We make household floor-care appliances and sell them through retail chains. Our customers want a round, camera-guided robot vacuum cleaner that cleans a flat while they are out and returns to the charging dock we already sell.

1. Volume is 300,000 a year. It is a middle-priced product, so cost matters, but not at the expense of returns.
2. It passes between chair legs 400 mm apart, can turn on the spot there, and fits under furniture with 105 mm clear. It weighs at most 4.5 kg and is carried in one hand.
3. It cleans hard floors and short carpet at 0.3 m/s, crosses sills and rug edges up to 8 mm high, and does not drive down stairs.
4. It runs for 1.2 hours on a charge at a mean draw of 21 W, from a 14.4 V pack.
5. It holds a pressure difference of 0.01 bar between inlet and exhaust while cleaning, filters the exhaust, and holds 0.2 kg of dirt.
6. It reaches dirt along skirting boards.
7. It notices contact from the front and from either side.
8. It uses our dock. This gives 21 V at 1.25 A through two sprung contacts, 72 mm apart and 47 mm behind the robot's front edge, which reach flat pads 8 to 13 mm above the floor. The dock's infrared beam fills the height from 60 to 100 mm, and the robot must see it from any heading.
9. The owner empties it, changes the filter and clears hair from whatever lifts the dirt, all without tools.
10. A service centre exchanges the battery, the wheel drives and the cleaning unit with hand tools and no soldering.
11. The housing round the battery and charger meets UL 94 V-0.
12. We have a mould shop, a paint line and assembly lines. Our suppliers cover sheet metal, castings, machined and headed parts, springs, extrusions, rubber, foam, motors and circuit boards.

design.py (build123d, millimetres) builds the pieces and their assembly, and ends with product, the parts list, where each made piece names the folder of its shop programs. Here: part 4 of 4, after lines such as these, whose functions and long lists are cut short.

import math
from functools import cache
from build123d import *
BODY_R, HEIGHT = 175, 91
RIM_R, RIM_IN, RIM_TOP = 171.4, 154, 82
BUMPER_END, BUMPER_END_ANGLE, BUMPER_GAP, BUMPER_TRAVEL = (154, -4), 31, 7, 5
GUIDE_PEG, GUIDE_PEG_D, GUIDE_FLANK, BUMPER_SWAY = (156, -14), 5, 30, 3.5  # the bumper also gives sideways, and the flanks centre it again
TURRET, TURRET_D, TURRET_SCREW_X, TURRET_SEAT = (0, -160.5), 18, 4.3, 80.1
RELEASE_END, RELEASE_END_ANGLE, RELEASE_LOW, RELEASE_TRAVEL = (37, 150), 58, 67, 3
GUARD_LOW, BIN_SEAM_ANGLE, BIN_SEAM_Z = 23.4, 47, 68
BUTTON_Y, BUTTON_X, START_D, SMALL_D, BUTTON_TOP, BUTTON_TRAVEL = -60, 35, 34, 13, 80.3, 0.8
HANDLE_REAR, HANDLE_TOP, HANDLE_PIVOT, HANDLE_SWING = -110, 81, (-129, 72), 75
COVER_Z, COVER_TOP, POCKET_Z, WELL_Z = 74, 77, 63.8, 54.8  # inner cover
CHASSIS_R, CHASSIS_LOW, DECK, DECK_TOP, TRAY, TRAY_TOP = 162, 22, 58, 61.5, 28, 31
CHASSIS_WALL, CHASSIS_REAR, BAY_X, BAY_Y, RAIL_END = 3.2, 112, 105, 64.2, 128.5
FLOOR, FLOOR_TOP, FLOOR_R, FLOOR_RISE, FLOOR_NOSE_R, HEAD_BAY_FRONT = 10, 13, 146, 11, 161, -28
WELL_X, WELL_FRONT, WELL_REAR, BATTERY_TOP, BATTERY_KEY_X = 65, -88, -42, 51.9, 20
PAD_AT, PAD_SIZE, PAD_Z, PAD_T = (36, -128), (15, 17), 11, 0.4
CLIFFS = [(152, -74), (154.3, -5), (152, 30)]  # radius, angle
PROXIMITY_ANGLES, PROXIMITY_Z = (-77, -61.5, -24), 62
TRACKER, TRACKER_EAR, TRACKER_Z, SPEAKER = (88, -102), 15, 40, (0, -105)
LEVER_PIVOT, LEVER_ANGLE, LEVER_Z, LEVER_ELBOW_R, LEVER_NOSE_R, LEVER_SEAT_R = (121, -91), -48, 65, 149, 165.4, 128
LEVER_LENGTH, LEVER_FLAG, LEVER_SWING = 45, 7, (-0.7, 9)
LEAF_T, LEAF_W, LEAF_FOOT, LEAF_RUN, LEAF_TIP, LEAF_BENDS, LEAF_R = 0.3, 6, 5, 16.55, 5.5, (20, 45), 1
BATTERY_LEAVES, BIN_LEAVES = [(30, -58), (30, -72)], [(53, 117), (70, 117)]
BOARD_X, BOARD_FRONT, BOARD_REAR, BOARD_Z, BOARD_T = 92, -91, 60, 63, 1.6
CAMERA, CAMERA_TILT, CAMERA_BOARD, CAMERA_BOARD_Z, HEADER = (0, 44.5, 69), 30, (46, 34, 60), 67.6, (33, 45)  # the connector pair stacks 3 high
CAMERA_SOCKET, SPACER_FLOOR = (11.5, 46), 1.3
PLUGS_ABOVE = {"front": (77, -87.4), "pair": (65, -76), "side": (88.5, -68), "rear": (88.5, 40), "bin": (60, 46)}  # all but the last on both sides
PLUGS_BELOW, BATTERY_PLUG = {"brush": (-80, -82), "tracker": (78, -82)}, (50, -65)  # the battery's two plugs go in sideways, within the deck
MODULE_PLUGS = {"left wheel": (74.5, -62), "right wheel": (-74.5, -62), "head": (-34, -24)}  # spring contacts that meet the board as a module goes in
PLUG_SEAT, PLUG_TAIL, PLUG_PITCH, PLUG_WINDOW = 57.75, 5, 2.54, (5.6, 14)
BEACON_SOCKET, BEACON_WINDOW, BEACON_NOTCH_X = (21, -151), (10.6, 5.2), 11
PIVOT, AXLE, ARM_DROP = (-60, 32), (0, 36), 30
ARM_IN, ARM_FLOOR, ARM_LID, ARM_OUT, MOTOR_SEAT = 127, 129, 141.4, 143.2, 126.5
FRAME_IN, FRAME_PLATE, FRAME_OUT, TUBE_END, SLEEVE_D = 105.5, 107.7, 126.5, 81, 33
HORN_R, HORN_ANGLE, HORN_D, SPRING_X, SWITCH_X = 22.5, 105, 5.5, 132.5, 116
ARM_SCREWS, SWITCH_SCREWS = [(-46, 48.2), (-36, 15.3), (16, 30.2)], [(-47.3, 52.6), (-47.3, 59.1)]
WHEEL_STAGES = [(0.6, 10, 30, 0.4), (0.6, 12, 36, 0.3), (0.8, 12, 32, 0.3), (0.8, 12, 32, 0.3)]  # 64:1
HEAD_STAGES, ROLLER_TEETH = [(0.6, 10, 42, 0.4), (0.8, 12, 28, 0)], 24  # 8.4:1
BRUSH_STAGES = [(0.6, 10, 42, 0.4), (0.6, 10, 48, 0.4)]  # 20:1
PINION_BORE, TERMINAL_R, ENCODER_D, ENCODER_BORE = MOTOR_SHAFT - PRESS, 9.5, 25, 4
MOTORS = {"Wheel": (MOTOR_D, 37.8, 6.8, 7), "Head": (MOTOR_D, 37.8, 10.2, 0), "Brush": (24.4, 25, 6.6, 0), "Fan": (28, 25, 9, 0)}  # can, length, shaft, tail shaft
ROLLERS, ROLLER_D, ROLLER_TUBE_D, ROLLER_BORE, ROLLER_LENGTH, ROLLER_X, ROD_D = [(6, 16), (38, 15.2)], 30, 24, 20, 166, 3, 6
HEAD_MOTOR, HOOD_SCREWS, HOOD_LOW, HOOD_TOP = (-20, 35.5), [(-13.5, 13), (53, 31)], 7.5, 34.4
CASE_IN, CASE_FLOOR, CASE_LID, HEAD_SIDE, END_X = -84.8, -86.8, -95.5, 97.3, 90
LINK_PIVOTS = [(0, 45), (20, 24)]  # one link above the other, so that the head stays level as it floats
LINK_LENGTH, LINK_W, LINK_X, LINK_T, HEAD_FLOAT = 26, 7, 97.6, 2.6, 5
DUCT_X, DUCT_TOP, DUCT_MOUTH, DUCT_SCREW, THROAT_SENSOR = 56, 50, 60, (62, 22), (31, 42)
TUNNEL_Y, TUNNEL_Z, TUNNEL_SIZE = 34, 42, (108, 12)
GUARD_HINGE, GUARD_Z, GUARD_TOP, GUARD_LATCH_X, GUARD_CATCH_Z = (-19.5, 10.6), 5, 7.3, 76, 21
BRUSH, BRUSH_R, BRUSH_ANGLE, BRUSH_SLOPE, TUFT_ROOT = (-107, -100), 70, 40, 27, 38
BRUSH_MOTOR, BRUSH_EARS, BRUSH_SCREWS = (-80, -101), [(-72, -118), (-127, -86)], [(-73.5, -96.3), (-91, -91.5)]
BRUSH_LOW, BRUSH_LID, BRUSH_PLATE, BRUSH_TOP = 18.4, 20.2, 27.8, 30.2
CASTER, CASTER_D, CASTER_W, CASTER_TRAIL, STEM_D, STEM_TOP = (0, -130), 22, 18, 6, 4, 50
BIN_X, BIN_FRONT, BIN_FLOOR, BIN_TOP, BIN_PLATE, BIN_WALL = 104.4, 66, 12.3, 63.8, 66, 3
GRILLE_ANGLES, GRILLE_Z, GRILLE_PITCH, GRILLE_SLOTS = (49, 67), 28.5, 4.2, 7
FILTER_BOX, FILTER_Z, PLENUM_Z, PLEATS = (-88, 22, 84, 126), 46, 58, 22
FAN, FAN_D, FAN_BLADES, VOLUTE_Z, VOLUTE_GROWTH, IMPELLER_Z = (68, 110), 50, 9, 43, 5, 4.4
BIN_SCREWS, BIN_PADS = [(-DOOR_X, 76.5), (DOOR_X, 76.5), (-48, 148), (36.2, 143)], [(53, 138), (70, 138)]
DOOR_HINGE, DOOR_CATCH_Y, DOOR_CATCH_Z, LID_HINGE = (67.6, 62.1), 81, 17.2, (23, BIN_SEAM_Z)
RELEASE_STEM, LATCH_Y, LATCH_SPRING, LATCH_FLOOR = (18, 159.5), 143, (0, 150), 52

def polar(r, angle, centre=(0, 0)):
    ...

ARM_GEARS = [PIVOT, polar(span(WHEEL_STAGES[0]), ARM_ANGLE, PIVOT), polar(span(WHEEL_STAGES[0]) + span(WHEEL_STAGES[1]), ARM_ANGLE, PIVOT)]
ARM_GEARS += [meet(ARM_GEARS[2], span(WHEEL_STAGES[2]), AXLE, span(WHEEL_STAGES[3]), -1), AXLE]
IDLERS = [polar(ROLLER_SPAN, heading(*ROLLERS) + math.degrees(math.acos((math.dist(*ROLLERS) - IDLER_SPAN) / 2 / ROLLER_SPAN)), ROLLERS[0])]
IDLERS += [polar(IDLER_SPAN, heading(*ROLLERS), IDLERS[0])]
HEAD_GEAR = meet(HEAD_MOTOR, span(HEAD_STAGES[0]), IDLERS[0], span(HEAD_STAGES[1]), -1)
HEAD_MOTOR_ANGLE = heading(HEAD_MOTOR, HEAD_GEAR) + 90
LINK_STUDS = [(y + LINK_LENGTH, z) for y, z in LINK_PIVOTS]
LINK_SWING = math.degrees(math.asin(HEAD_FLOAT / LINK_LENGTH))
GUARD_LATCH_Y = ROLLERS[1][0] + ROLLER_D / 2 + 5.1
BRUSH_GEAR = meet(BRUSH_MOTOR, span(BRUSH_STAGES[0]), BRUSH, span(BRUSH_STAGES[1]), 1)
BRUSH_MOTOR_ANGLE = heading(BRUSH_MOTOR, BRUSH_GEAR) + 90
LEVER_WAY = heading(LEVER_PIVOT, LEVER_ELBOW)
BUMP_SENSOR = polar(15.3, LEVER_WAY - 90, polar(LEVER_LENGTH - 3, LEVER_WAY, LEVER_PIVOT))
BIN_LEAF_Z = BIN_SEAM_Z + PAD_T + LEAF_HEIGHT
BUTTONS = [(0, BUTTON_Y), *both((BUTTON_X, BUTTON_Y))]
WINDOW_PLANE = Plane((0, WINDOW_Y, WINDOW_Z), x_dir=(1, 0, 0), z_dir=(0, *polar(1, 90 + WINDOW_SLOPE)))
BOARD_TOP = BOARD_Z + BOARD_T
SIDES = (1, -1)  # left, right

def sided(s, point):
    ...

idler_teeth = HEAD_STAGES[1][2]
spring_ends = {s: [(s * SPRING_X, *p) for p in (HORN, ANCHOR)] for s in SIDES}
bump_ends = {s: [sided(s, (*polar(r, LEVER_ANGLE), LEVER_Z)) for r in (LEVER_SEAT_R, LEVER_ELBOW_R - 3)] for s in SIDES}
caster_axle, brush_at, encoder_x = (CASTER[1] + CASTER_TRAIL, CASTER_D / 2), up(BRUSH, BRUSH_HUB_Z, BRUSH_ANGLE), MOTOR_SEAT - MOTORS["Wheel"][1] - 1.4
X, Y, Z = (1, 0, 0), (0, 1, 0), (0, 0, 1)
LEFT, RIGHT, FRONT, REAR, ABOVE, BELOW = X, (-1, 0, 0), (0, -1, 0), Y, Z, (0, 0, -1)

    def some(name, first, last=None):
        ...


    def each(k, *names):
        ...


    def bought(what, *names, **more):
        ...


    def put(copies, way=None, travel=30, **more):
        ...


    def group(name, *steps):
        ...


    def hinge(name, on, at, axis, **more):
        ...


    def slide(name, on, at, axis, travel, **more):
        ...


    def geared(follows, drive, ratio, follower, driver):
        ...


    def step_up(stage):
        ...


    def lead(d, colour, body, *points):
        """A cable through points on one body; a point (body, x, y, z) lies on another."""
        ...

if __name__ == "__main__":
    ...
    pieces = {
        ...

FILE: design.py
        **bought("VGA camera module 70 degrees, 3.3 V, on its wedge", "Camera", material="plastic", finish="#34363a plastic", grams=1),
        **bought("board-to-board header DF12E(3.0)-10DP-0.5V", "Board header", material="plastic", finish="white plastic", grams=0.05),
        **bought("board-to-board receptacle DF12C(3.0)-10DS-0.5V", "Board socket", material="plastic", finish="white plastic", grams=0.05),
        **bought("spring-loaded connector 2 x 4, 2.54 mm, 3 A and 0.6 N a contact, snap-in, with solder cups", "Module contacts", material="plastic", finish="black plastic", grams=1.3),
        **bought("keyed wire-to-wire socket, 3 poles, snap-in", "Beacon socket", material="plastic", finish="white plastic", grams=0.5),
        **bought("pleated air filter 104 x 36 x 12, 99% at 10 microns", "Filter", material="paper", finish="white", grams=18),
        **bought("nylon bristle tuft 32 long", "Tuft", material="nylon", finish="white plastic", grams=0.2),
    }
    bodies = {
        "chassis": ["Chassis-1"],
        "bumper": each(1, "Bumper rim", "Bumper window", "Bumper skirt", "Bumper strip", "Turret lens", "Turret cap", "Beacon receiver") + some("Strip screw", 1, 10) + some("Turret screw", 1, 2),
        "handle": ["Handle-1"], "start button": ["Start button-1"], "dock button": ["Small button-1"], "spot button": ["Small button-2"],
        "caster swivel": each(1, "Caster fork", "Caster stem", "Caster axle"), "caster roll": ["Caster wheel-1"],
        "head float": ["Link-1"], "second link": ["Link-2"], "third link": ["Link-3"], "fourth link": ["Link-4"],
        "head": each(1, "Hood", "Head gearcase", "Head gear cover", "Head end plate", "Head motor", "Duct", "Duct seal", "Dirt sensor") + some("Gearcase screw", 1, 2) + some("Hood screw", 1, 3)
        + some("Motor screw", 5, 6) + some("Head gear pin", 1, 3) + some("Roller bush", 1, 2) + some("Bearing cap", 1, 2) + some("Duct screw", 1, 2) + some("Bin-full sensor", 1, 2),
        "roller guard": ["Roller guard-1"],
        "front roller": each(1, "Front roller", "Front roller gear", "Front drive hub", "Roller spokes", "Roller axle", "Idle hub"),
        "rear roller": each(1, "Rear roller", "Rear roller gear", "Rear drive hub") + each(2, "Roller spokes", "Roller axle", "Idle hub"),
        "front idler": ["Idler-1"], "rear idler": ["Idler-2"], "head gear": ["Head gear-1"], "head rotor": ["Head rotor-1", "Pinion-3"],
        "side brush": each(1, "Brush output gear", "Brush hub", "Brush arms", "Brush screw") + some("Tuft", 1, 3), "brush gear": ["Brush gear-1"], "brush rotor": ["Brush rotor-1", "Pinion-4"],
        "bin": each(1, "Bin base", "Bin top", "Bin cover", "Filter", "Filter gasket", "Volute", "Fan motor", "Latch spring") + some("Bin screw", 1, 4) + some("Volute screw", 1, 3) + some("Motor screw", 9, 10) + some("Contact pad", 3, 4),
        "release": each(1, "Release", "Latch") + some("Latch screw", 1, 2), "fan": ["Fan rotor-1", "Impeller-1"], "bin door": each(1, "Bin door", "Door gasket"), "filter lid": ["Filter lid-1"],
    }
    joins = [
        ["Faceplate-1", "Inner cover-1", "snap"], ["Console-1", "Inner cover-1", "glue"], ["Camera window-1", "Console-1", "glue"],
        ["Bumper rim-1", "Bumper window-1", "weld"], ["Bumper skirt-1", "Bumper window-1", "weld"], ["Turret cap-1", "Turret lens-1", "weld"],  # ultrasonic, drawn with the energy directors melted
        ["Beacon receiver-1", "Turret lens-1", "glue"],
        ["Speaker-1", "Chassis-1", "glue"], ["Camera-1", "Board spacer-1", "glue"], ["Board header-1", "Main board-1", "solder"], ["Board socket-1", "Camera board-1", "solder"],
        ["Dirt sensor-1", "Duct-1", "glue"], ["Duct seal-1", "Duct-1", "glue"], ["Bin-full sensor-1", "Duct-1", "glue"], ["Bin-full sensor-2", "Duct-1", "glue"],
        ["Door gasket-1", "Bin door-1", "glue"], ["Filter gasket-1", "Filter-1", "glue"],
        ["Grip ring-1", "Chassis-1", "press"], ["Caster stem-1", "Caster fork-1", "press"], ["Caster axle-1", "Caster fork-1", "press"], ["Brush gear pin-1", "Brush case-1", "press"],
        ["Pinion-3", "Head rotor-1", "press"], ["Pinion-4", "Brush rotor-1", "press"], ["Impeller-1", "Fan rotor-1", "press"],
        *[["Brush arms-1", copy, "overmould"] for copy in ["Brush hub-1", *some("Tuft", 1, 3)]],
        *[[copy, "Chassis-1", "snap"] for copy in [*some("Cliff sensor", 1, 6), "Beacon socket-1"]],
        *[[copy, frame, "snap"] for copy, frame in zip(some("Module contacts", 1, 3), each(1, "Left wheel frame", "Right wheel frame", "Head frame"))],
        # The contact pads' legs are also twisted behind the wall, and every gear pin also sits in its gearbox's cover, which shuts it in
        *[[copy, on, "press"] for copies, on in ((some("Handle pin", 1, 2), "Inner cover-1"), (some("Contact pad", 1, 2), "Chassis-1"), (some("Contact pad", 3, 4), "Bin cover-1"),
                                                 (some("Link pin", 1, 4), "Head frame-1"), (some("Head gear pin", 1, 3) + some("Roller bush", 1, 2), "Head gearcase-1")) for copy in copies],
    ]

    joints = [
        slide("bumper", "chassis", (0, GUIDE_PEG[1], COVER_TOP), Y, BUMPER_TRAVEL),  # it floats, and also gives 3.5 to either side; only its straight push is a joint
        hinge("handle", "chassis", (0, *HANDLE_PIVOT), X, range=[0, HANDLE_SWING], holds_by="hand"),
        *[slide(name, "chassis", (*p, COVER_TOP), BELOW, BUTTON_TRAVEL, holds_by=[copy, "Key mat-1"])
          for name, p, copy in zip(("start button", "dock button", "spot button"), BUTTONS, ("Start button-1", *some("Small button", 1, 2)))],
        hinge("caster swivel", "chassis", (*CASTER, TRAY), Z),  # it also pulls out against its grip ring
        hinge("caster roll", "caster swivel", (0, *caster_axle), X),
        hinge("head float", "chassis", (LINK_X, *LINK_PIVOTS[0]), X, range=[-round(LINK_SWING, 1), round(LINK_SWING, 1)], lifted=True, holds_by="load"),
        hinge("head", "head float", (LINK_X, *LINK_STUDS[0]), X),
        hinge("second link", "chassis", (-LINK_X, *LINK_PIVOTS[0]), X), hinge("third link", "chassis", (LINK_X, *LINK_PIVOTS[1]), X), hinge("fourth link", "chassis", (-LINK_X, *LINK_PIVOTS[1]), X),
        hinge("front roller", "head", (0, *ROLLERS[0]), X), hinge("rear roller", "head", (0, *ROLLERS[1]), X),
        *[hinge(name, "head", (CASE_FLOOR, *p), X) for name, p in zip(("front idler", "rear idler", "head gear", "head rotor"), (*IDLERS, HEAD_GEAR, HEAD_MOTOR))],
        hinge("roller guard", "head", (0, *GUARD_HINGE), X, range=[-90, 0], lifted=True, holds_by=["Roller guard-1", "Hood-1"], after={"left latch": 5, "right latch": 5}),
        *[hinge(name, "chassis", (*p, BRUSH_LID), Z) for name, p in (("side brush", BRUSH), ("brush gear", BRUSH_GEAR), ("brush rotor", BRUSH_MOTOR))],
        slide("bin", "chassis", (0, FAN[1], PLENUM_Z), Y, 115, comes_out=True, after={"release": RELEASE_TRAVEL}, holds_by=["Latch-1", "Inner cover-1"]),
        slide("release", "bin", (0, RELEASE_STEM[1], BIN_SEAM_Z), BELOW, RELEASE_TRAVEL),
        hinge("fan", "bin", (*FAN, VOLUTE_Z), Z),
        hinge("bin door", "bin", (0, *DOOR_HINGE), RIGHT, range=[0, 90], after={"release": RELEASE_TRAVEL, "bin": 115, "door catch": 5}, holds_by=["Bin door-1", "Bin base-1"]),
        hinge("filter lid", "bin", (LID_HINGE[0], FAN[1], LID_HINGE[1]), Y, range=[0, 180], after={"release": RELEASE_TRAVEL, "bin": 115}),
    ]
    latch_y = GUARD_LATCH_Y + 0.8
    limbs = [{"name": f"{side} latch", "of": "Roller guard-1", "box": [[s * GUARD_LATCH_X - 5, latch_y - 2, GUARD_TOP + 0.2], [s * GUARD_LATCH_X + 5, latch_y + 2, GUARD_CATCH_Z + 4]],
              "at": [s * GUARD_LATCH_X, latch_y, GUARD_TOP], "axis": RIGHT, "range": [0, 5]} for s, side in zip(SIDES, ("left", "right"))]
    limbs += [{"name": "door catch", "of": "Bin door-1", "box": [[-5, BIN_FLOOR + 3.5, -DOOR_CATCH_Y - 4], [5, BIN_FLOOR + 7, -BIN_FRONT - 2.4]],
               "at": [0, BIN_FRONT + 2.2, BIN_FLOOR + 5.6], "axis": X, "range": [0, 5]}]
    stops = [
        {"joint": "bumper", "at": 0, "between": ["Bumper rim-1", "Inner cover-1"]}, {"joint": "bumper", "at": BUMPER_TRAVEL, "between": ["Bumper window-1", "Chassis-1"]},
        {"joint": "handle", "at": 0, "between": ["Handle-1", "Inner cover-1"]}, {"joint": "handle", "at": HANDLE_SWING, "between": ["Handle-1", "Inner cover-1"]},
        *[{"joint": "head float", "at": s * round(LINK_SWING, 1), "between": ["Link-4", "Head gear cover-1"]} for s in SIDES],
        {"joint": "release", "at": 0, "between": ["Latch-1", "Bin cover-1"]}, {"joint": "release", "at": RELEASE_TRAVEL, "between": ["Latch-1", "Bin top-1"]},
        {"joint": "filter lid", "at": 0, "between": ["Filter lid-1", "Bin top-1"]}, {"joint": "filter lid", "at": 180, "between": ["Filter lid-1", "Bin cover-1"]},
    ]
    loops = [{"between": [name, "head"], "at": (s * LINK_X, *LINK_STUDS[k]), "axis": X} for name, s, k in (("second link", -1, 0), ("third link", 1, 1), ("fourth link", -1, 1))]
    couples = [
        geared("front idler", "front roller", -ROLLER_TEETH / idler_teeth, "Idler-1", "Front roller gear-1"), geared("rear idler", "front idler", -1, "Idler-2", "Idler-1"),
        geared("rear roller", "rear idler", -idler_teeth / ROLLER_TEETH, "Rear roller gear-1", "Idler-2"),
        geared("head gear", "front idler", step_up(HEAD_STAGES[1]), "Head gear-1", "Idler-1"), geared("head rotor", "head gear", step_up(HEAD_STAGES[0]), "Pinion-3", "Head gear-1"),
        geared("brush gear", "side brush", step_up(BRUSH_STAGES[1]), "Brush gear-1", "Brush output gear-1"), geared("brush rotor", "brush gear", step_up(BRUSH_STAGES[0]), "Pinion-4", "Brush gear-1"),
    ]
    drives = [
        {"joint": "front roller", "by": ["Head motor-1", "Head rotor-1"], "rated": 0.08, "peak": 0.15, "speed": 7800},
        {"joint": "side brush", "by": ["Brush motor-1", "Brush rotor-1"], "rated": 0.03, "peak": 0.12, "speed": 1800},
        {"joint": "fan", "by": ["Fan motor-1", "Fan rotor-1"], "rated": 0.005, "peak": 0.015, "speed": 108000},
    ]
    springs = [{"copy": "Latch spring-1", "from": ["bin", (*LATCH_SPRING, LATCH_FLOOR)], "to": ["release", (*LATCH_SPRING, BIN_TOP)]}]
    followers, modules = [], []
    for k, (s, side) in enumerate(zip(SIDES, ("left", "right")), 1):
        frame, arm, cover = each(1, f"{side.title()} wheel frame", f"{side.title()} arm", f"{side.title()} arm cover")
        outside, inside, pins = sided(s, LEFT), sided(s, RIGHT), [f"Thin gear pin-{k}", *some("Gear pin", 2 * k - 1, 2 * k)]
        train = [f"{side} {name}" for name in ("rotor", "gear A", "gear B", "gear C", "wheel")]
        gears = each(k, "Pinion", "Wheel gear A", "Wheel gear B", "Wheel gear C", "Wheel output gear")
        bodies |= {f"{side} lever": [f"Bump lever-{k}"], **{name: [gear] for name, gear in zip(train, gears)},
                   f"{side} suspension": [arm, cover, *pins, *each(k, "Wheel motor", "Wheel bush", "Encoder board", "Horn washer", "Horn screw"), *each(2 * k - 1, "Spring washer", "Spring screw"),
                                          *some("Arm screw", 3 * k - 2, 3 * k), *some("Motor screw", 2 * k - 1, 2 * k)]}
        bodies[train[0]] += each(k, "Wheel rotor", "Encoder magnet")
        bodies[train[-1]] += each(k, "Wheel", "Tyre", "Wheel screw")
        joins += [[copy, arm, "press"] for copy in (*pins, f"Wheel bush-{k}")] + [[*each(k, "Pinion", "Wheel rotor"), "press"], [*each(k, "Encoder magnet", "Wheel rotor"), "glue"]]
        joins += [[*each(k, "Tyre", "Wheel"), "overmould"], [*each(k, "Encoder board", "Wheel motor"), "solder"], [f"Encoder cap-{k}", frame, "press"]]
        roller, hub = each(1, *(("Front roller", "Front drive hub"), ("Rear roller", "Rear drive hub"))[k - 1])
        joins += [[copy, roller, "press"] for copy in (hub, f"Idle hub-{k}", f"Roller spokes-{k}")] + [[*each(k, "Roller spokes", "Roller axle"), "press"]]
        joints += [hinge(f"{side} suspension", "chassis", (s * FRAME_PLATE, *PIVOT), RIGHT, range=[0, ARM_DROP], lifted=True),
                   *[hinge(name, f"{side} suspension", (s * ARM_FLOOR, *p), X) for name, p in zip(train, ARM_GEARS)],
                   hinge(f"{side} lever", "chassis", (*sided(s, LEVER_PIVOT), LEVER_Z), (0, 0, -s), range=list(LEVER_SWING))]
        stops += [{"joint": f"{side} suspension", "at": at, "between": [arm, frame]} for at in (0, ARM_DROP)]
        stops.append({"joint": f"{side} lever", "at": LEVER_SWING[0], "between": [f"Bump lever-{k}", "Chassis-1"]})
        couples += [geared(train[n], train[n + 1], step_up(WHEEL_STAGES[n]), gears[n], gears[n + 1]) for n in (3, 2, 1, 0)]
        drives.append({"joint": train[-1], "by": each(k, "Wheel motor", "Wheel rotor"), "rated": 0.25, "peak": 0.5, "speed": 780})
        followers.append({"joint": f"{side} lever", "between": [f"Bump lever-{k}", "Bumper window-1"], "toward": -1})
        springs += [{"copy": f"Wheel spring-{k}", "from": [f"{side} suspension", spring_ends[s][0]], "to": ["chassis", spring_ends[s][1]]},
                    {"copy": f"Bump spring-{k}", "from": ["chassis", bump_ends[s][0]], "to": [f"{side} lever", bump_ends[s][1]]}]
        modules += [
            group(f"{side} motor", put(each(k, "Wheel motor", "Wheel rotor")), put(gears[0], outside, 10), put(f"Encoder board-{k}", inside, 12), put(f"Encoder magnet-{k}", inside, 8)),
            group(f"{side} tyre", put(f"Wheel-{k}"), put(f"Tyre-{k}", in_place="poured")),  # injected over the wheel
            group(f"{side} arm", put(arm), put(f"Wheel bush-{k}", inside, 12), put(f"@{side} motor", inside, 50), put(some("Motor screw", 2 * k - 1, 2 * k), outside, 22), put(pins, outside, 20),
                  *[put(gears[n], outside, 35) for n in (1, 2, 4, 3)], put(cover, outside, 12), put(some("Arm screw", 3 * k - 2, 3 * k), outside, 10), put(f"@{side} tyre", inside, 45),
                  put(f"Wheel screw-{k}", inside, 15)),
            group(f"{side} wheel module", put(frame), put(each(k, "Drop switch", "Switch lever"), outside, 25), put(some("Switch screw", 2 * k - 1, 2 * k), outside, 30), put(f"@{side} arm", outside, 55),
                  put(f"Horn washer-{k}", path=[(-3 * s, 0, 0), (0, 0, 25)]), put(f"Horn screw-{k}", inside, 45), put(f"Encoder cap-{k}", inside, 16), put(f"Module contacts-{k}", ABOVE, 20),
                  put(f"Wheel spring-{k}", outside, 20),
                  put(some("Spring washer", 2 * k - 1, 2 * k), outside, 15), put(some("Spring screw", 2 * k - 1, 2 * k), outside, 20)),
            group(f"roller {k}", put(f"Roller axle-{k}"), put(f"Roller spokes-{k}", LEFT, 175), put(roller, LEFT, 180), put(hub, RIGHT, 15), put(f"Idle hub-{k}", LEFT, 20), put(f"Bearing cap-{k}", LEFT, 12)),
        ]
    order = [
        *modules,
        group("head motor", put(each(1, "Head motor", "Head rotor")), put("Pinion-3", RIGHT, 10)),
        group("gearbox", put("Head gearcase-1"), put(some("Roller bush", 1, 2), RIGHT, 15), put("@head motor", LEFT, 20), put(some("Motor screw", 5, 6), RIGHT, 20), put(some("Head gear pin", 1, 3), RIGHT, 15),
              put(each(1, "Front roller gear", "Rear roller gear"), RIGHT, 15), put("Idler-1", RIGHT, 15), put("Idler-2", RIGHT, 15), put("Head gear-1", RIGHT, 15), put("Head gear cover-1", RIGHT, 10),
              put("Hood screw-1", RIGHT, 12)),
        group("duct", put("Duct-1"), put("Bin-full sensor-1", LEFT, 20), put("Bin-full sensor-2", RIGHT, 20), put("Dirt sensor-1", ABOVE, 5), put("Duct seal-1", REAR, 10)),
        group("head", put("Hood-1"), put("@duct", ABOVE, 10), put(some("Duct screw", 1, 2), ABOVE, 25), put("@gearbox", RIGHT, 50), put(some("Gearcase screw", 1, 2), RIGHT, 25),
              put("@roller 1", LEFT, 190), put("@roller 2", LEFT, 190), put("Roller guard-1", path=[(3, 0, 0), (0, 0, -25)], turn={"at": (0, *GUARD_HINGE), "axis": X, "angle": -90}),
              put("Head end plate-1", LEFT, 12), put(some("Hood screw", 2, 3), LEFT, 15),
              put(["Link-1", "Link-3"], LEFT, 8), put(["Link-2", "Link-4"], RIGHT, 8)),
        group("head module", put("Head frame-1"), put("Module contacts-3", ABOVE, 10), put("@head", BELOW, 45), put(["Link pin-1", "Link pin-3"], LEFT, 20), put(["Link pin-2", "Link pin-4"], RIGHT, 20)),
        group("brush motor", put(each(1, "Brush motor", "Brush rotor")), put("Pinion-4", BELOW, 10)),
        group("brush drive", put("Brush case-1"), put("@brush motor", ABOVE, 12), put(some("Motor screw", 7, 8), BELOW, 15), put("Brush gear pin-1", BELOW, 12), put("Brush gear-1", BELOW, 12),
              put("Brush output gear-1", BELOW, 12), put("Brush cover-1", BELOW, 15), put(some("Brush case screw", 1, 2), BELOW, 15)),
        group("brush", put(["Brush hub-1", *some("Tuft", 1, 3)]), put(["Brush arms-1"], in_place="poured")),  # injected over hub and tufts
        group("caster", put("Caster fork-1"), put("Caster stem-1", ABOVE, 12), put("Grip ring-1", in_place="opened"), put("Caster wheel-1", BELOW, 20), put("Caster axle-1", LEFT, 35)),
        group("turret", put("Turret lens-1"), put("Beacon receiver-1", BELOW, 8), put("Turret cap-1", ABOVE, 5)),
        group("bumper", put("Bumper skirt-1"), put("Bumper window-1", ABOVE, 5), put("Bumper rim-1", ABOVE, 5), put("@turret", ABOVE, 5), put(some("Turret screw", 1, 2), BELOW, 70)),
        group("fan", put("Volute-1"), put(each(1, "Fan motor", "Fan rotor"), BELOW, 12), put(some("Motor screw", 9, 10), ABOVE, 20), put("Impeller-1", ABOVE, 15)),
        group("bin top", put("Bin top-1"), put("@fan", BELOW, 15), put(some("Volute screw", 1, 3), ABOVE, 18)),
        group("bin cover", put("Bin cover-1"), put(some("Contact pad", 3, 4), ABOVE, 12), put("Release-1", ABOVE, 10), put("Latch-1", BELOW, 12), put(some("Latch screw", 1, 2), BELOW, 12)),
        group("bin door", put("Bin door-1"), put("Door gasket-1", REAR, 20)), group("filter", put("Filter-1"), put("Filter gasket-1", BELOW, 10)),
        group("bin", put("Bin base-1"), put("@bin door", ABOVE, 60), put("@bin top", ABOVE, 55), put("@filter", ABOVE, 25), put("Latch spring-1", ABOVE, 20), put("Filter lid-1", ABOVE, 15),
              put("@bin cover", ABOVE, 15), put(some("Bin screw", 1, 4), ABOVE, 25)),
        group("main board", put("Main board-1"), put("Board header-1", ABOVE, 5)), group("camera board", put("Camera board-1"), put("Board socket-1", BELOW, 5)),
        group("inner cover", put("Inner cover-1"), put(some("Contact leaf", 5, 6), BELOW, 20), put(some("Leaf screw", 5, 6), BELOW, 25)),
        put("Chassis-1"), put([*some("Cliff sensor", 1, 6), "Beacon socket-1"], ABOVE, 60), put(some("Proximity sensor", 1, 6), ABOVE, 20), put("Speaker-1", ABOVE, 50), put(some("Contact pad", 1, 2), BELOW, 15),
        put(some("Contact leaf", 1, 4), BELOW, 50), put(some("Leaf screw", 1, 4), BELOW, 55), put("Floor tracker-1", BELOW, 40), put(some("Tracker screw", 1, 2), BELOW, 35),
        put("@caster", BELOW, 55),
        put(some("Bump lever", 1, 2), ABOVE, 20), put(some("Bump spring", 1, 2), ABOVE, 20),
        *[put(f"Bump sensor-{k}", path=[sided(s, (*polar(5, LEVER_WAY - 90), 0)), (0, 0, 20)]) for k, s in enumerate(SIDES, 1)], put(some("Sensor screw", 1, 2), ABOVE, 20),
        put("@main board", ABOVE, 15), put("Board spacer-1", ABOVE, 15), put("@camera board", ABOVE, 15), put("Camera-1", ABOVE, 15), put("Board guard-1", ABOVE, 15),
        put(some("Board guard screw", 1, 5) + some("Board screw", 1, 2) + some("Camera board screw", 1, 2), ABOVE, 20), put("Key mat-1", ABOVE, 10),
        # The tracker and the battery's leaves are plugged in now, through the open bays
        put("@head module", BELOW, 60), put(some("Head screw", 1, 4), BELOW, 65), put("@left wheel module", BELOW, 75), put("@right wheel module", BELOW, 75), put(some("Module screw", 1, 6), BELOW, 65),
        put("@brush drive", BELOW, 60), put(some("Brush drive screw", 1, 2), BELOW, 40),  # its long leads are plugged in first, through its open bay
        put("@bin", REAR, 115),
        put("@inner cover", ABOVE, 25), put(some("Cover screw", 1, 16), ABOVE, 25),
        put("Handle-1", ABOVE, 15), put("Handle pin-1", LEFT, 120), put("Handle pin-2", RIGHT, 120),
        put(["Start button-1", *some("Small button", 1, 2)], ABOVE, 12), put("Console-1", ABOVE, 20), put("Camera window-1", tuple(WINDOW_PLANE.z_dir), 20),
        put(each(1, "Left guard", "Right guard"), ABOVE, 65), put(some("Guard screw", 1, 4), BELOW, 60),
        put("@bumper", path=[(0, 0, 3), (0, -200, 0)]),  # the turret's lead is then plugged in from below
        put("Bumper strip-1", BELOW, 25), put(some("Strip screw", 1, 10), BELOW, 20),
        put("Bottom plate-1", BELOW, 30), put(some("Plate screw", 1, 6), BELOW, 25),
        put("Battery-1", BELOW, 55), put("Battery door-1", path=[(0, -3.5, -0.6), (0, 0, -25)], turn={"at": (0, WELL_REAR + 0.5, FLOOR_TOP), "axis": X, "angle": 14}), put(some("Door screw", 1, 2), BELOW, 25),
        put("@brush", BELOW, 15), put("Brush screw-1", BELOW, 20), put("Faceplate-1", ABOVE, 20),
    ]
    # Supply: 14.4 V battery (1.5 A on average, 2.5 A at full load) -> contact leaves -> main board, behind a 5 A fuse.
    # The dock's 21 V, 1.25 A -> charging pads -> step-down charger (pre-charge, 1.2 A, then 16.8 V, watched by the pack's thermistor) -> battery. It needs no controller, so it wakes a flat pack.
    # 3.3 V, 1 A from the main board's step-down converter, which battery or dock feeds: controller, sensors, encoders and, through the connector pair, the camera board and camera.
    # Wheel motors: an H-bridge each, which limits them to 0.77 A and so spares the gear teeth. A module's spring contacts carry its motor, encoder and drop switch.
    # Head motor (through the head's spring contacts, with its sensors), fan motor (through the bin's leaves and pads) and brush motor: a MOSFET with a flyback diode each,
    # a shunt by which the controller senses a jam, and a resettable fuse (1.5 A, 1.5 A, 0.25 A) that cuts off a stalled motor without it.
    # Cliff, proximity, bump, drop, dirt, bin-full, beacon and floor sensors: controller inputs; sensors that share a plug have their supply wires spliced in the harness. Speaker: a transistor.
    # There is no emergency stop: the start button, a dropped wheel or a cliff switches the drivers off.
    def socket(name, dx=0, below=0):
        return (PLUGS_BELOW[name][0] + dx, PLUGS_BELOW[name][1], BOARD_Z - 8.5 - below)

    def cups(name, dx=0, dy=0, below=0):
        return (MODULE_PLUGS[name][0] + dx, MODULE_PLUGS[name][1] + dy, PLUG_SEAT - PLUG_TAIL - below)

    def terminals(centre, angle):
        return [polar(TERMINAL_R, angle + a, centre) for a in (0, 180)]

    lane, wire_z, outlet = 71, BOARD_TOP + 2.2, polar(9, HORN_ANGLE + 90, PIVOT)
    cables = []
    for s, side in zip(SIDES, ("left", "right")):
        def run(d, colour, *points):
            cables.append(lead(d, colour, "chassis", *[(*p[:-3], *sided(s, p[-3:])) for p in points]))

        (fx, fy), (px, py), (sx, sy), (rx, ry) = (PLUGS_ABOVE[name] for name in ("front", "pair", "side", "rear"))
        run(2.5, "black", (f"{side} suspension", encoder_x - 3, *outlet), (TUBE_END - 1, *outlet), (73.5, -70, 26), (73, -62, 18), (73, -53.5, 24), (73.5, -56, 37), cups("left wheel", 0, -1, 5), cups("left wheel", 0, -1))
        run(1.4, "red" if s > 0 else "black", (PAD_AT[0], PAD_AT[1] - 8.3, PAD_Z + 6), (38, -135, 30), (55, -137, 40), (lane - 2, -135, 50), (lane - 2, -132, 60.5), (lane - 2, -124, 63.3), (lane - 2, -100, 66),
            *([(px + 1, py - 12, wire_z), (px + 1, py - 4, wire_z)] if s > 0 else [(lane - 2, -88, 70), (lane - 4, -60, 69), (50, -22, 68), (-50, -22, 68), (-lane + 2, -60, 70), (-lane, -84, 71), (-px + 1, py - 4, wire_z)]))
        run(1.6, "purple", (*polar(*CLIFFS[0]), TRAY_TOP + 1.5), (46, -145, 39), (62, -140, 45), (lane, -136.5, 54), (lane + 0.5, -133.5, 61.5), (lane + 1, -124, 63.3), (lane + 1, -102, 64), (fx - 3, fy - 4, wire_z))
        run(1.6, "orange", (*polar(157.2, PROXIMITY_ANGLES[0] + 2.7), 66), (*polar(157.2, -71), 66), (*polar(157.2, -66), 66), (67.8, -140.2, 66), (lane - 1, -133, 66), (lane - 1, -104, 68.5), (fx - 1.5, fy - 4, wire_z))
        run(1.6, "yellow", (*polar(CHASSIS_R - 5.7, PROXIMITY_ANGLES[1]), 66), (lane + 3, -126, 66), (lane + 2, -104, 67), (fx + 1, fy - 4, wire_z))
        run(1.6, "brown", (*polar(4, LEVER_WAY + 90, BUMP_SENSOR), DECK_TOP + 7), (80, -106, 70), (fx + 3, fy - 4, wire_z))
        run(1.6, "orange", (*polar(CHASSIS_R - 5.7, PROXIMITY_ANGLES[2]), 67), (134, -64, 69), (112, -69, 69), (sx + 4, sy - 1.5, wire_z))
        run(1.6, "purple", (*polar(*CLIFFS[1]), TRAY_TOP + 1.5), (153.5, -20, 48), (152, -30, 64), (144, -48, 68), (128, -60, 69), (110, -66, 69), (sx + 4, sy + 1.5, wire_z))
        run(1.2, "grey", (SWITCH_X + 2.9, SWITCH_SCREWS[1][0] + 5.5, SWITCH_SCREWS[1][1] + 2.4), (SWITCH_X + 1, -38, 65), (110, -44, 66), (104, -52, 63), (101.5, -55, 57), (96, -56, 53.3), (83, -56, 53.3),
            (79.5, -55.5, 52), (77.5, -54, 47.5), (74.5, -56, 46.5), cups("left wheel", 0, 3.8))
        run(1.6, "purple", (*polar(*CLIFFS[2]), TRAY_TOP + 1.5), (131, 75, 52), (126, 64, 68), (113, 50, 70.5), (102, ry + 1, 68), (rx + 4, ry, wire_z))
        for (x, y), dy, colour in zip(BATTERY_LEAVES, (1, -1), ("red", "black") if s > 0 else ("white", "blue")):
            run(1.6, colour, (x + LEAF_FOOT - 1, y, DECK - 1.1), (37.5, y - dy, DECK - 1.2), (41.5, y - 4 * dy, DECK + 1), (BATTERY_PLUG[0] - 4, BATTERY_PLUG[1] + 2 * dy, BOARD_Z - 3))
        for d, colour in ((1, "green"), (-1, "black")):
            y, z = THROAT_SENSOR
            forward = [(60, 8, 40 + d / 2), (42, 1, 38 + d / 2), (-5, 0, 38 + d / 2), (-22, -7, 36 + d / 2)] if s > 0 else [(-62, 10, 40 + d / 2), (-46, 2, 38 + d / 2), (-35, -8, 36 + d / 2)]
            cables.append(lead(0.9, colour, "head", (s * (DUCT_X + 4.9), y + 1.25 * d, z), (s * (65 + d / 2), y - 4, 43 + d / 2), *forward,
                               *[("chassis", *cups("head", 1.3 * s, 2.5 + 1.3 * d, below)) for below in (7, 0)]))
    for k, colour in enumerate(("red", "black")):
        d = 2 * k - 1
        y, z = terminals(HEAD_MOTOR, HEAD_MOTOR_ANGLE)[k]
        cables.append(lead(1.4, colour, "head", (CASE_IN + MOTORS["Head"][1] + 2, y, z), (-40, y - 1, z - 3), (-27 + d, -26 + 2 * d, 28 + d), (-26 + d, -27 + d, 39),
                           *[("chassis", *cups("head", 1.3 * d, -3.8, below)) for below in (6, 0)]))
        x, y = terminals(BRUSH_MOTOR, BRUSH_MOTOR_ANGLE)[k]
        cables.append(lead(1, colour, "chassis", (x, y, BRUSH_TOP + MOTORS["Brush"][1] + 1.4), (-87, -101 - 8 * d, 56.6), (-97, -106 - d, 54), (-101, -108 - d, 44), (-101, -101 - d, 34),
                           (-95, -91 - d, 34), (-85 + d, -85, 39), socket("brush", d, 5), socket("brush", d)))
        (x, y), (tx, ty) = BIN_PADS[k], terminals(FAN, 0)[1 - k]
        cables.append(lead(1.4, colour, "bin", (x, y + 8.3, BIN_SEAM_Z - 6), (x, y + 7, 42), (tx - 2, 132, 21), (tx, ty + 8, 16.6), (tx, ty + 1, 16.6)))
        (x, y), (bx, by) = BIN_LEAVES[k], PLUGS_ABOVE["bin"]
        cables.append(lead(1.4, colour, "chassis", (x, y - LEAF_FOOT + 1, BIN_LEAF_Z - 1.2), (x - 2 * d, 95, 72), (bx + d, BAY_Y + 4, 71.5), (bx + d, BAY_Y - 4, 71), (bx + d, by + 4, wire_z)))
    cables += [
        lead(2.5, "grey", "chassis", (*TRACKER, TRACKER_Z + 6), (86, -97, 51), (82, -89, 48), (78.5, -83, 49), socket("tracker")),
        *[lead(0.9, colour, "head", (4.5 - 2 * d, TUNNEL_Y, DUCT_TOP + 1), (2 - d, 22, 50.8), (-8 - d, 8, 41), (-22 - d, -9, 38.5), *[("chassis", *cups("head", 1.3 * d, -1.3, below)) for below in (7, 0)])
          for d, colour in ((1, "white"), (-1, "black"))],
        *[lead(1, colour, "chassis", (-6.7, SPEAKER[1] + 2 * d, TRAY_TOP + 5), (-25, -118 + d, 42), (-58, -130 + d, 47), (-lane + 1 + d, -136, 58), (-lane + 3 + d, -120, 66), (-lane + 2.5 + d, -98, 69),
               (-px + d, py - 12, wire_z), (-px + d, py - 4, wire_z)) for d, colour in ((0.6, "red"), (-0.6, "black"))],
        lead(1.2, "white", "chassis", ("bumper", *TURRET, RIM_TOP + 0.2), ("bumper", *TURRET, 77), (-4, -160, 72.5), (0, -160, 69.5), (6, -162.3, 69.5), (9, -162.8, 63), (9, -162.8, 33), (10, -161.5, 26.5),
             (13, -157, 23.5), (17.5, -153, 21), (BEACON_SOCKET[0], BEACON_SOCKET[1], TRAY_TOP - 6)),
        lead(1.5, "white", "chassis", (*BEACON_SOCKET, TRAY_TOP + 5), (26, -150, 43), (44, -146, 48), (64, -140, 50), (lane + 2, -136.5, 57), (lane + 3, -133.5, 62.5), (lane + 4, -122, 64), (lane + 3.5, -104, 64), (fx, fy - 4, wire_z)),
        lead(0.3, "orange", "chassis", (3.5, CAMERA[1] + 2, 69), (6, CAMERA_SOCKET[1], 69.6), (CAMERA_SOCKET[0] - 3.5, CAMERA_SOCKET[1], CAMERA_BOARD_Z + 2)),
    ]

    product = {
        "name": "Robot vacuum cleaner", "yearly": 300000,
        "pieces": pieces, "bodies": bodies, "joins": joins, "joints": joints, "limbs": limbs, "stops": stops, "loops": loops, "couples": couples, "followers": followers,
        "springs": springs, "drives": drives, "cables": cables, "order": order,
        "bends": [["Switch lever-1", "Left arm-1"], ["Switch lever-2", "Right arm-1"]],
        "rolls": {"along": FRONT, "wheels": [["left wheel", "Tyre-1"], ["right wheel", "Tyre-2"], ["caster roll", "Caster wheel-1"]]},
        "tools": [{"on": "Bin base-1", "at": (0, FAN[1], BIN_FLOOR + 15), "payload_kg": 0.2}],  # a full bin, estimated
        "spec": {"size": [2 * BODY_R, None, HEIGHT], "grams": 3900, "volts": 14.4, "watts": 21, "run_hours": 1.2,
                 "flows": [{"of": "air", "bar": 0.01, "in": (0, 22, HOOD_TOP - 1), "out": (*polar(RIM_R - 1.5, sum(GRILLE_ANGLES) / 2), GRILLE_Z + 3 * GRILLE_PITCH)}]},
        "show": [
            {"move": {"start button": BUTTON_TRAVEL}, "seconds": 0.3}, {"move": {"start button": 0}, "seconds": 0.3},
            {"move": {"roll": 300, "side brush": 1080, "front roller": 1440, "fan": 3600}, "seconds": 2.5, "steady": True},
            {"move": {"bumper": BUMPER_TRAVEL, "head float": 8}, "seconds": 0.3},
            {"move": {"bumper": 0, "head float": 0, "roll": 200, "side brush": 1440, "front roller": 1800, "fan": 4680}, "seconds": 1},
            {"move": {"release": RELEASE_TRAVEL, "handle": HANDLE_SWING}, "seconds": 0.6}, {"move": {"bin": 115}, "seconds": 1},
        ],
    }
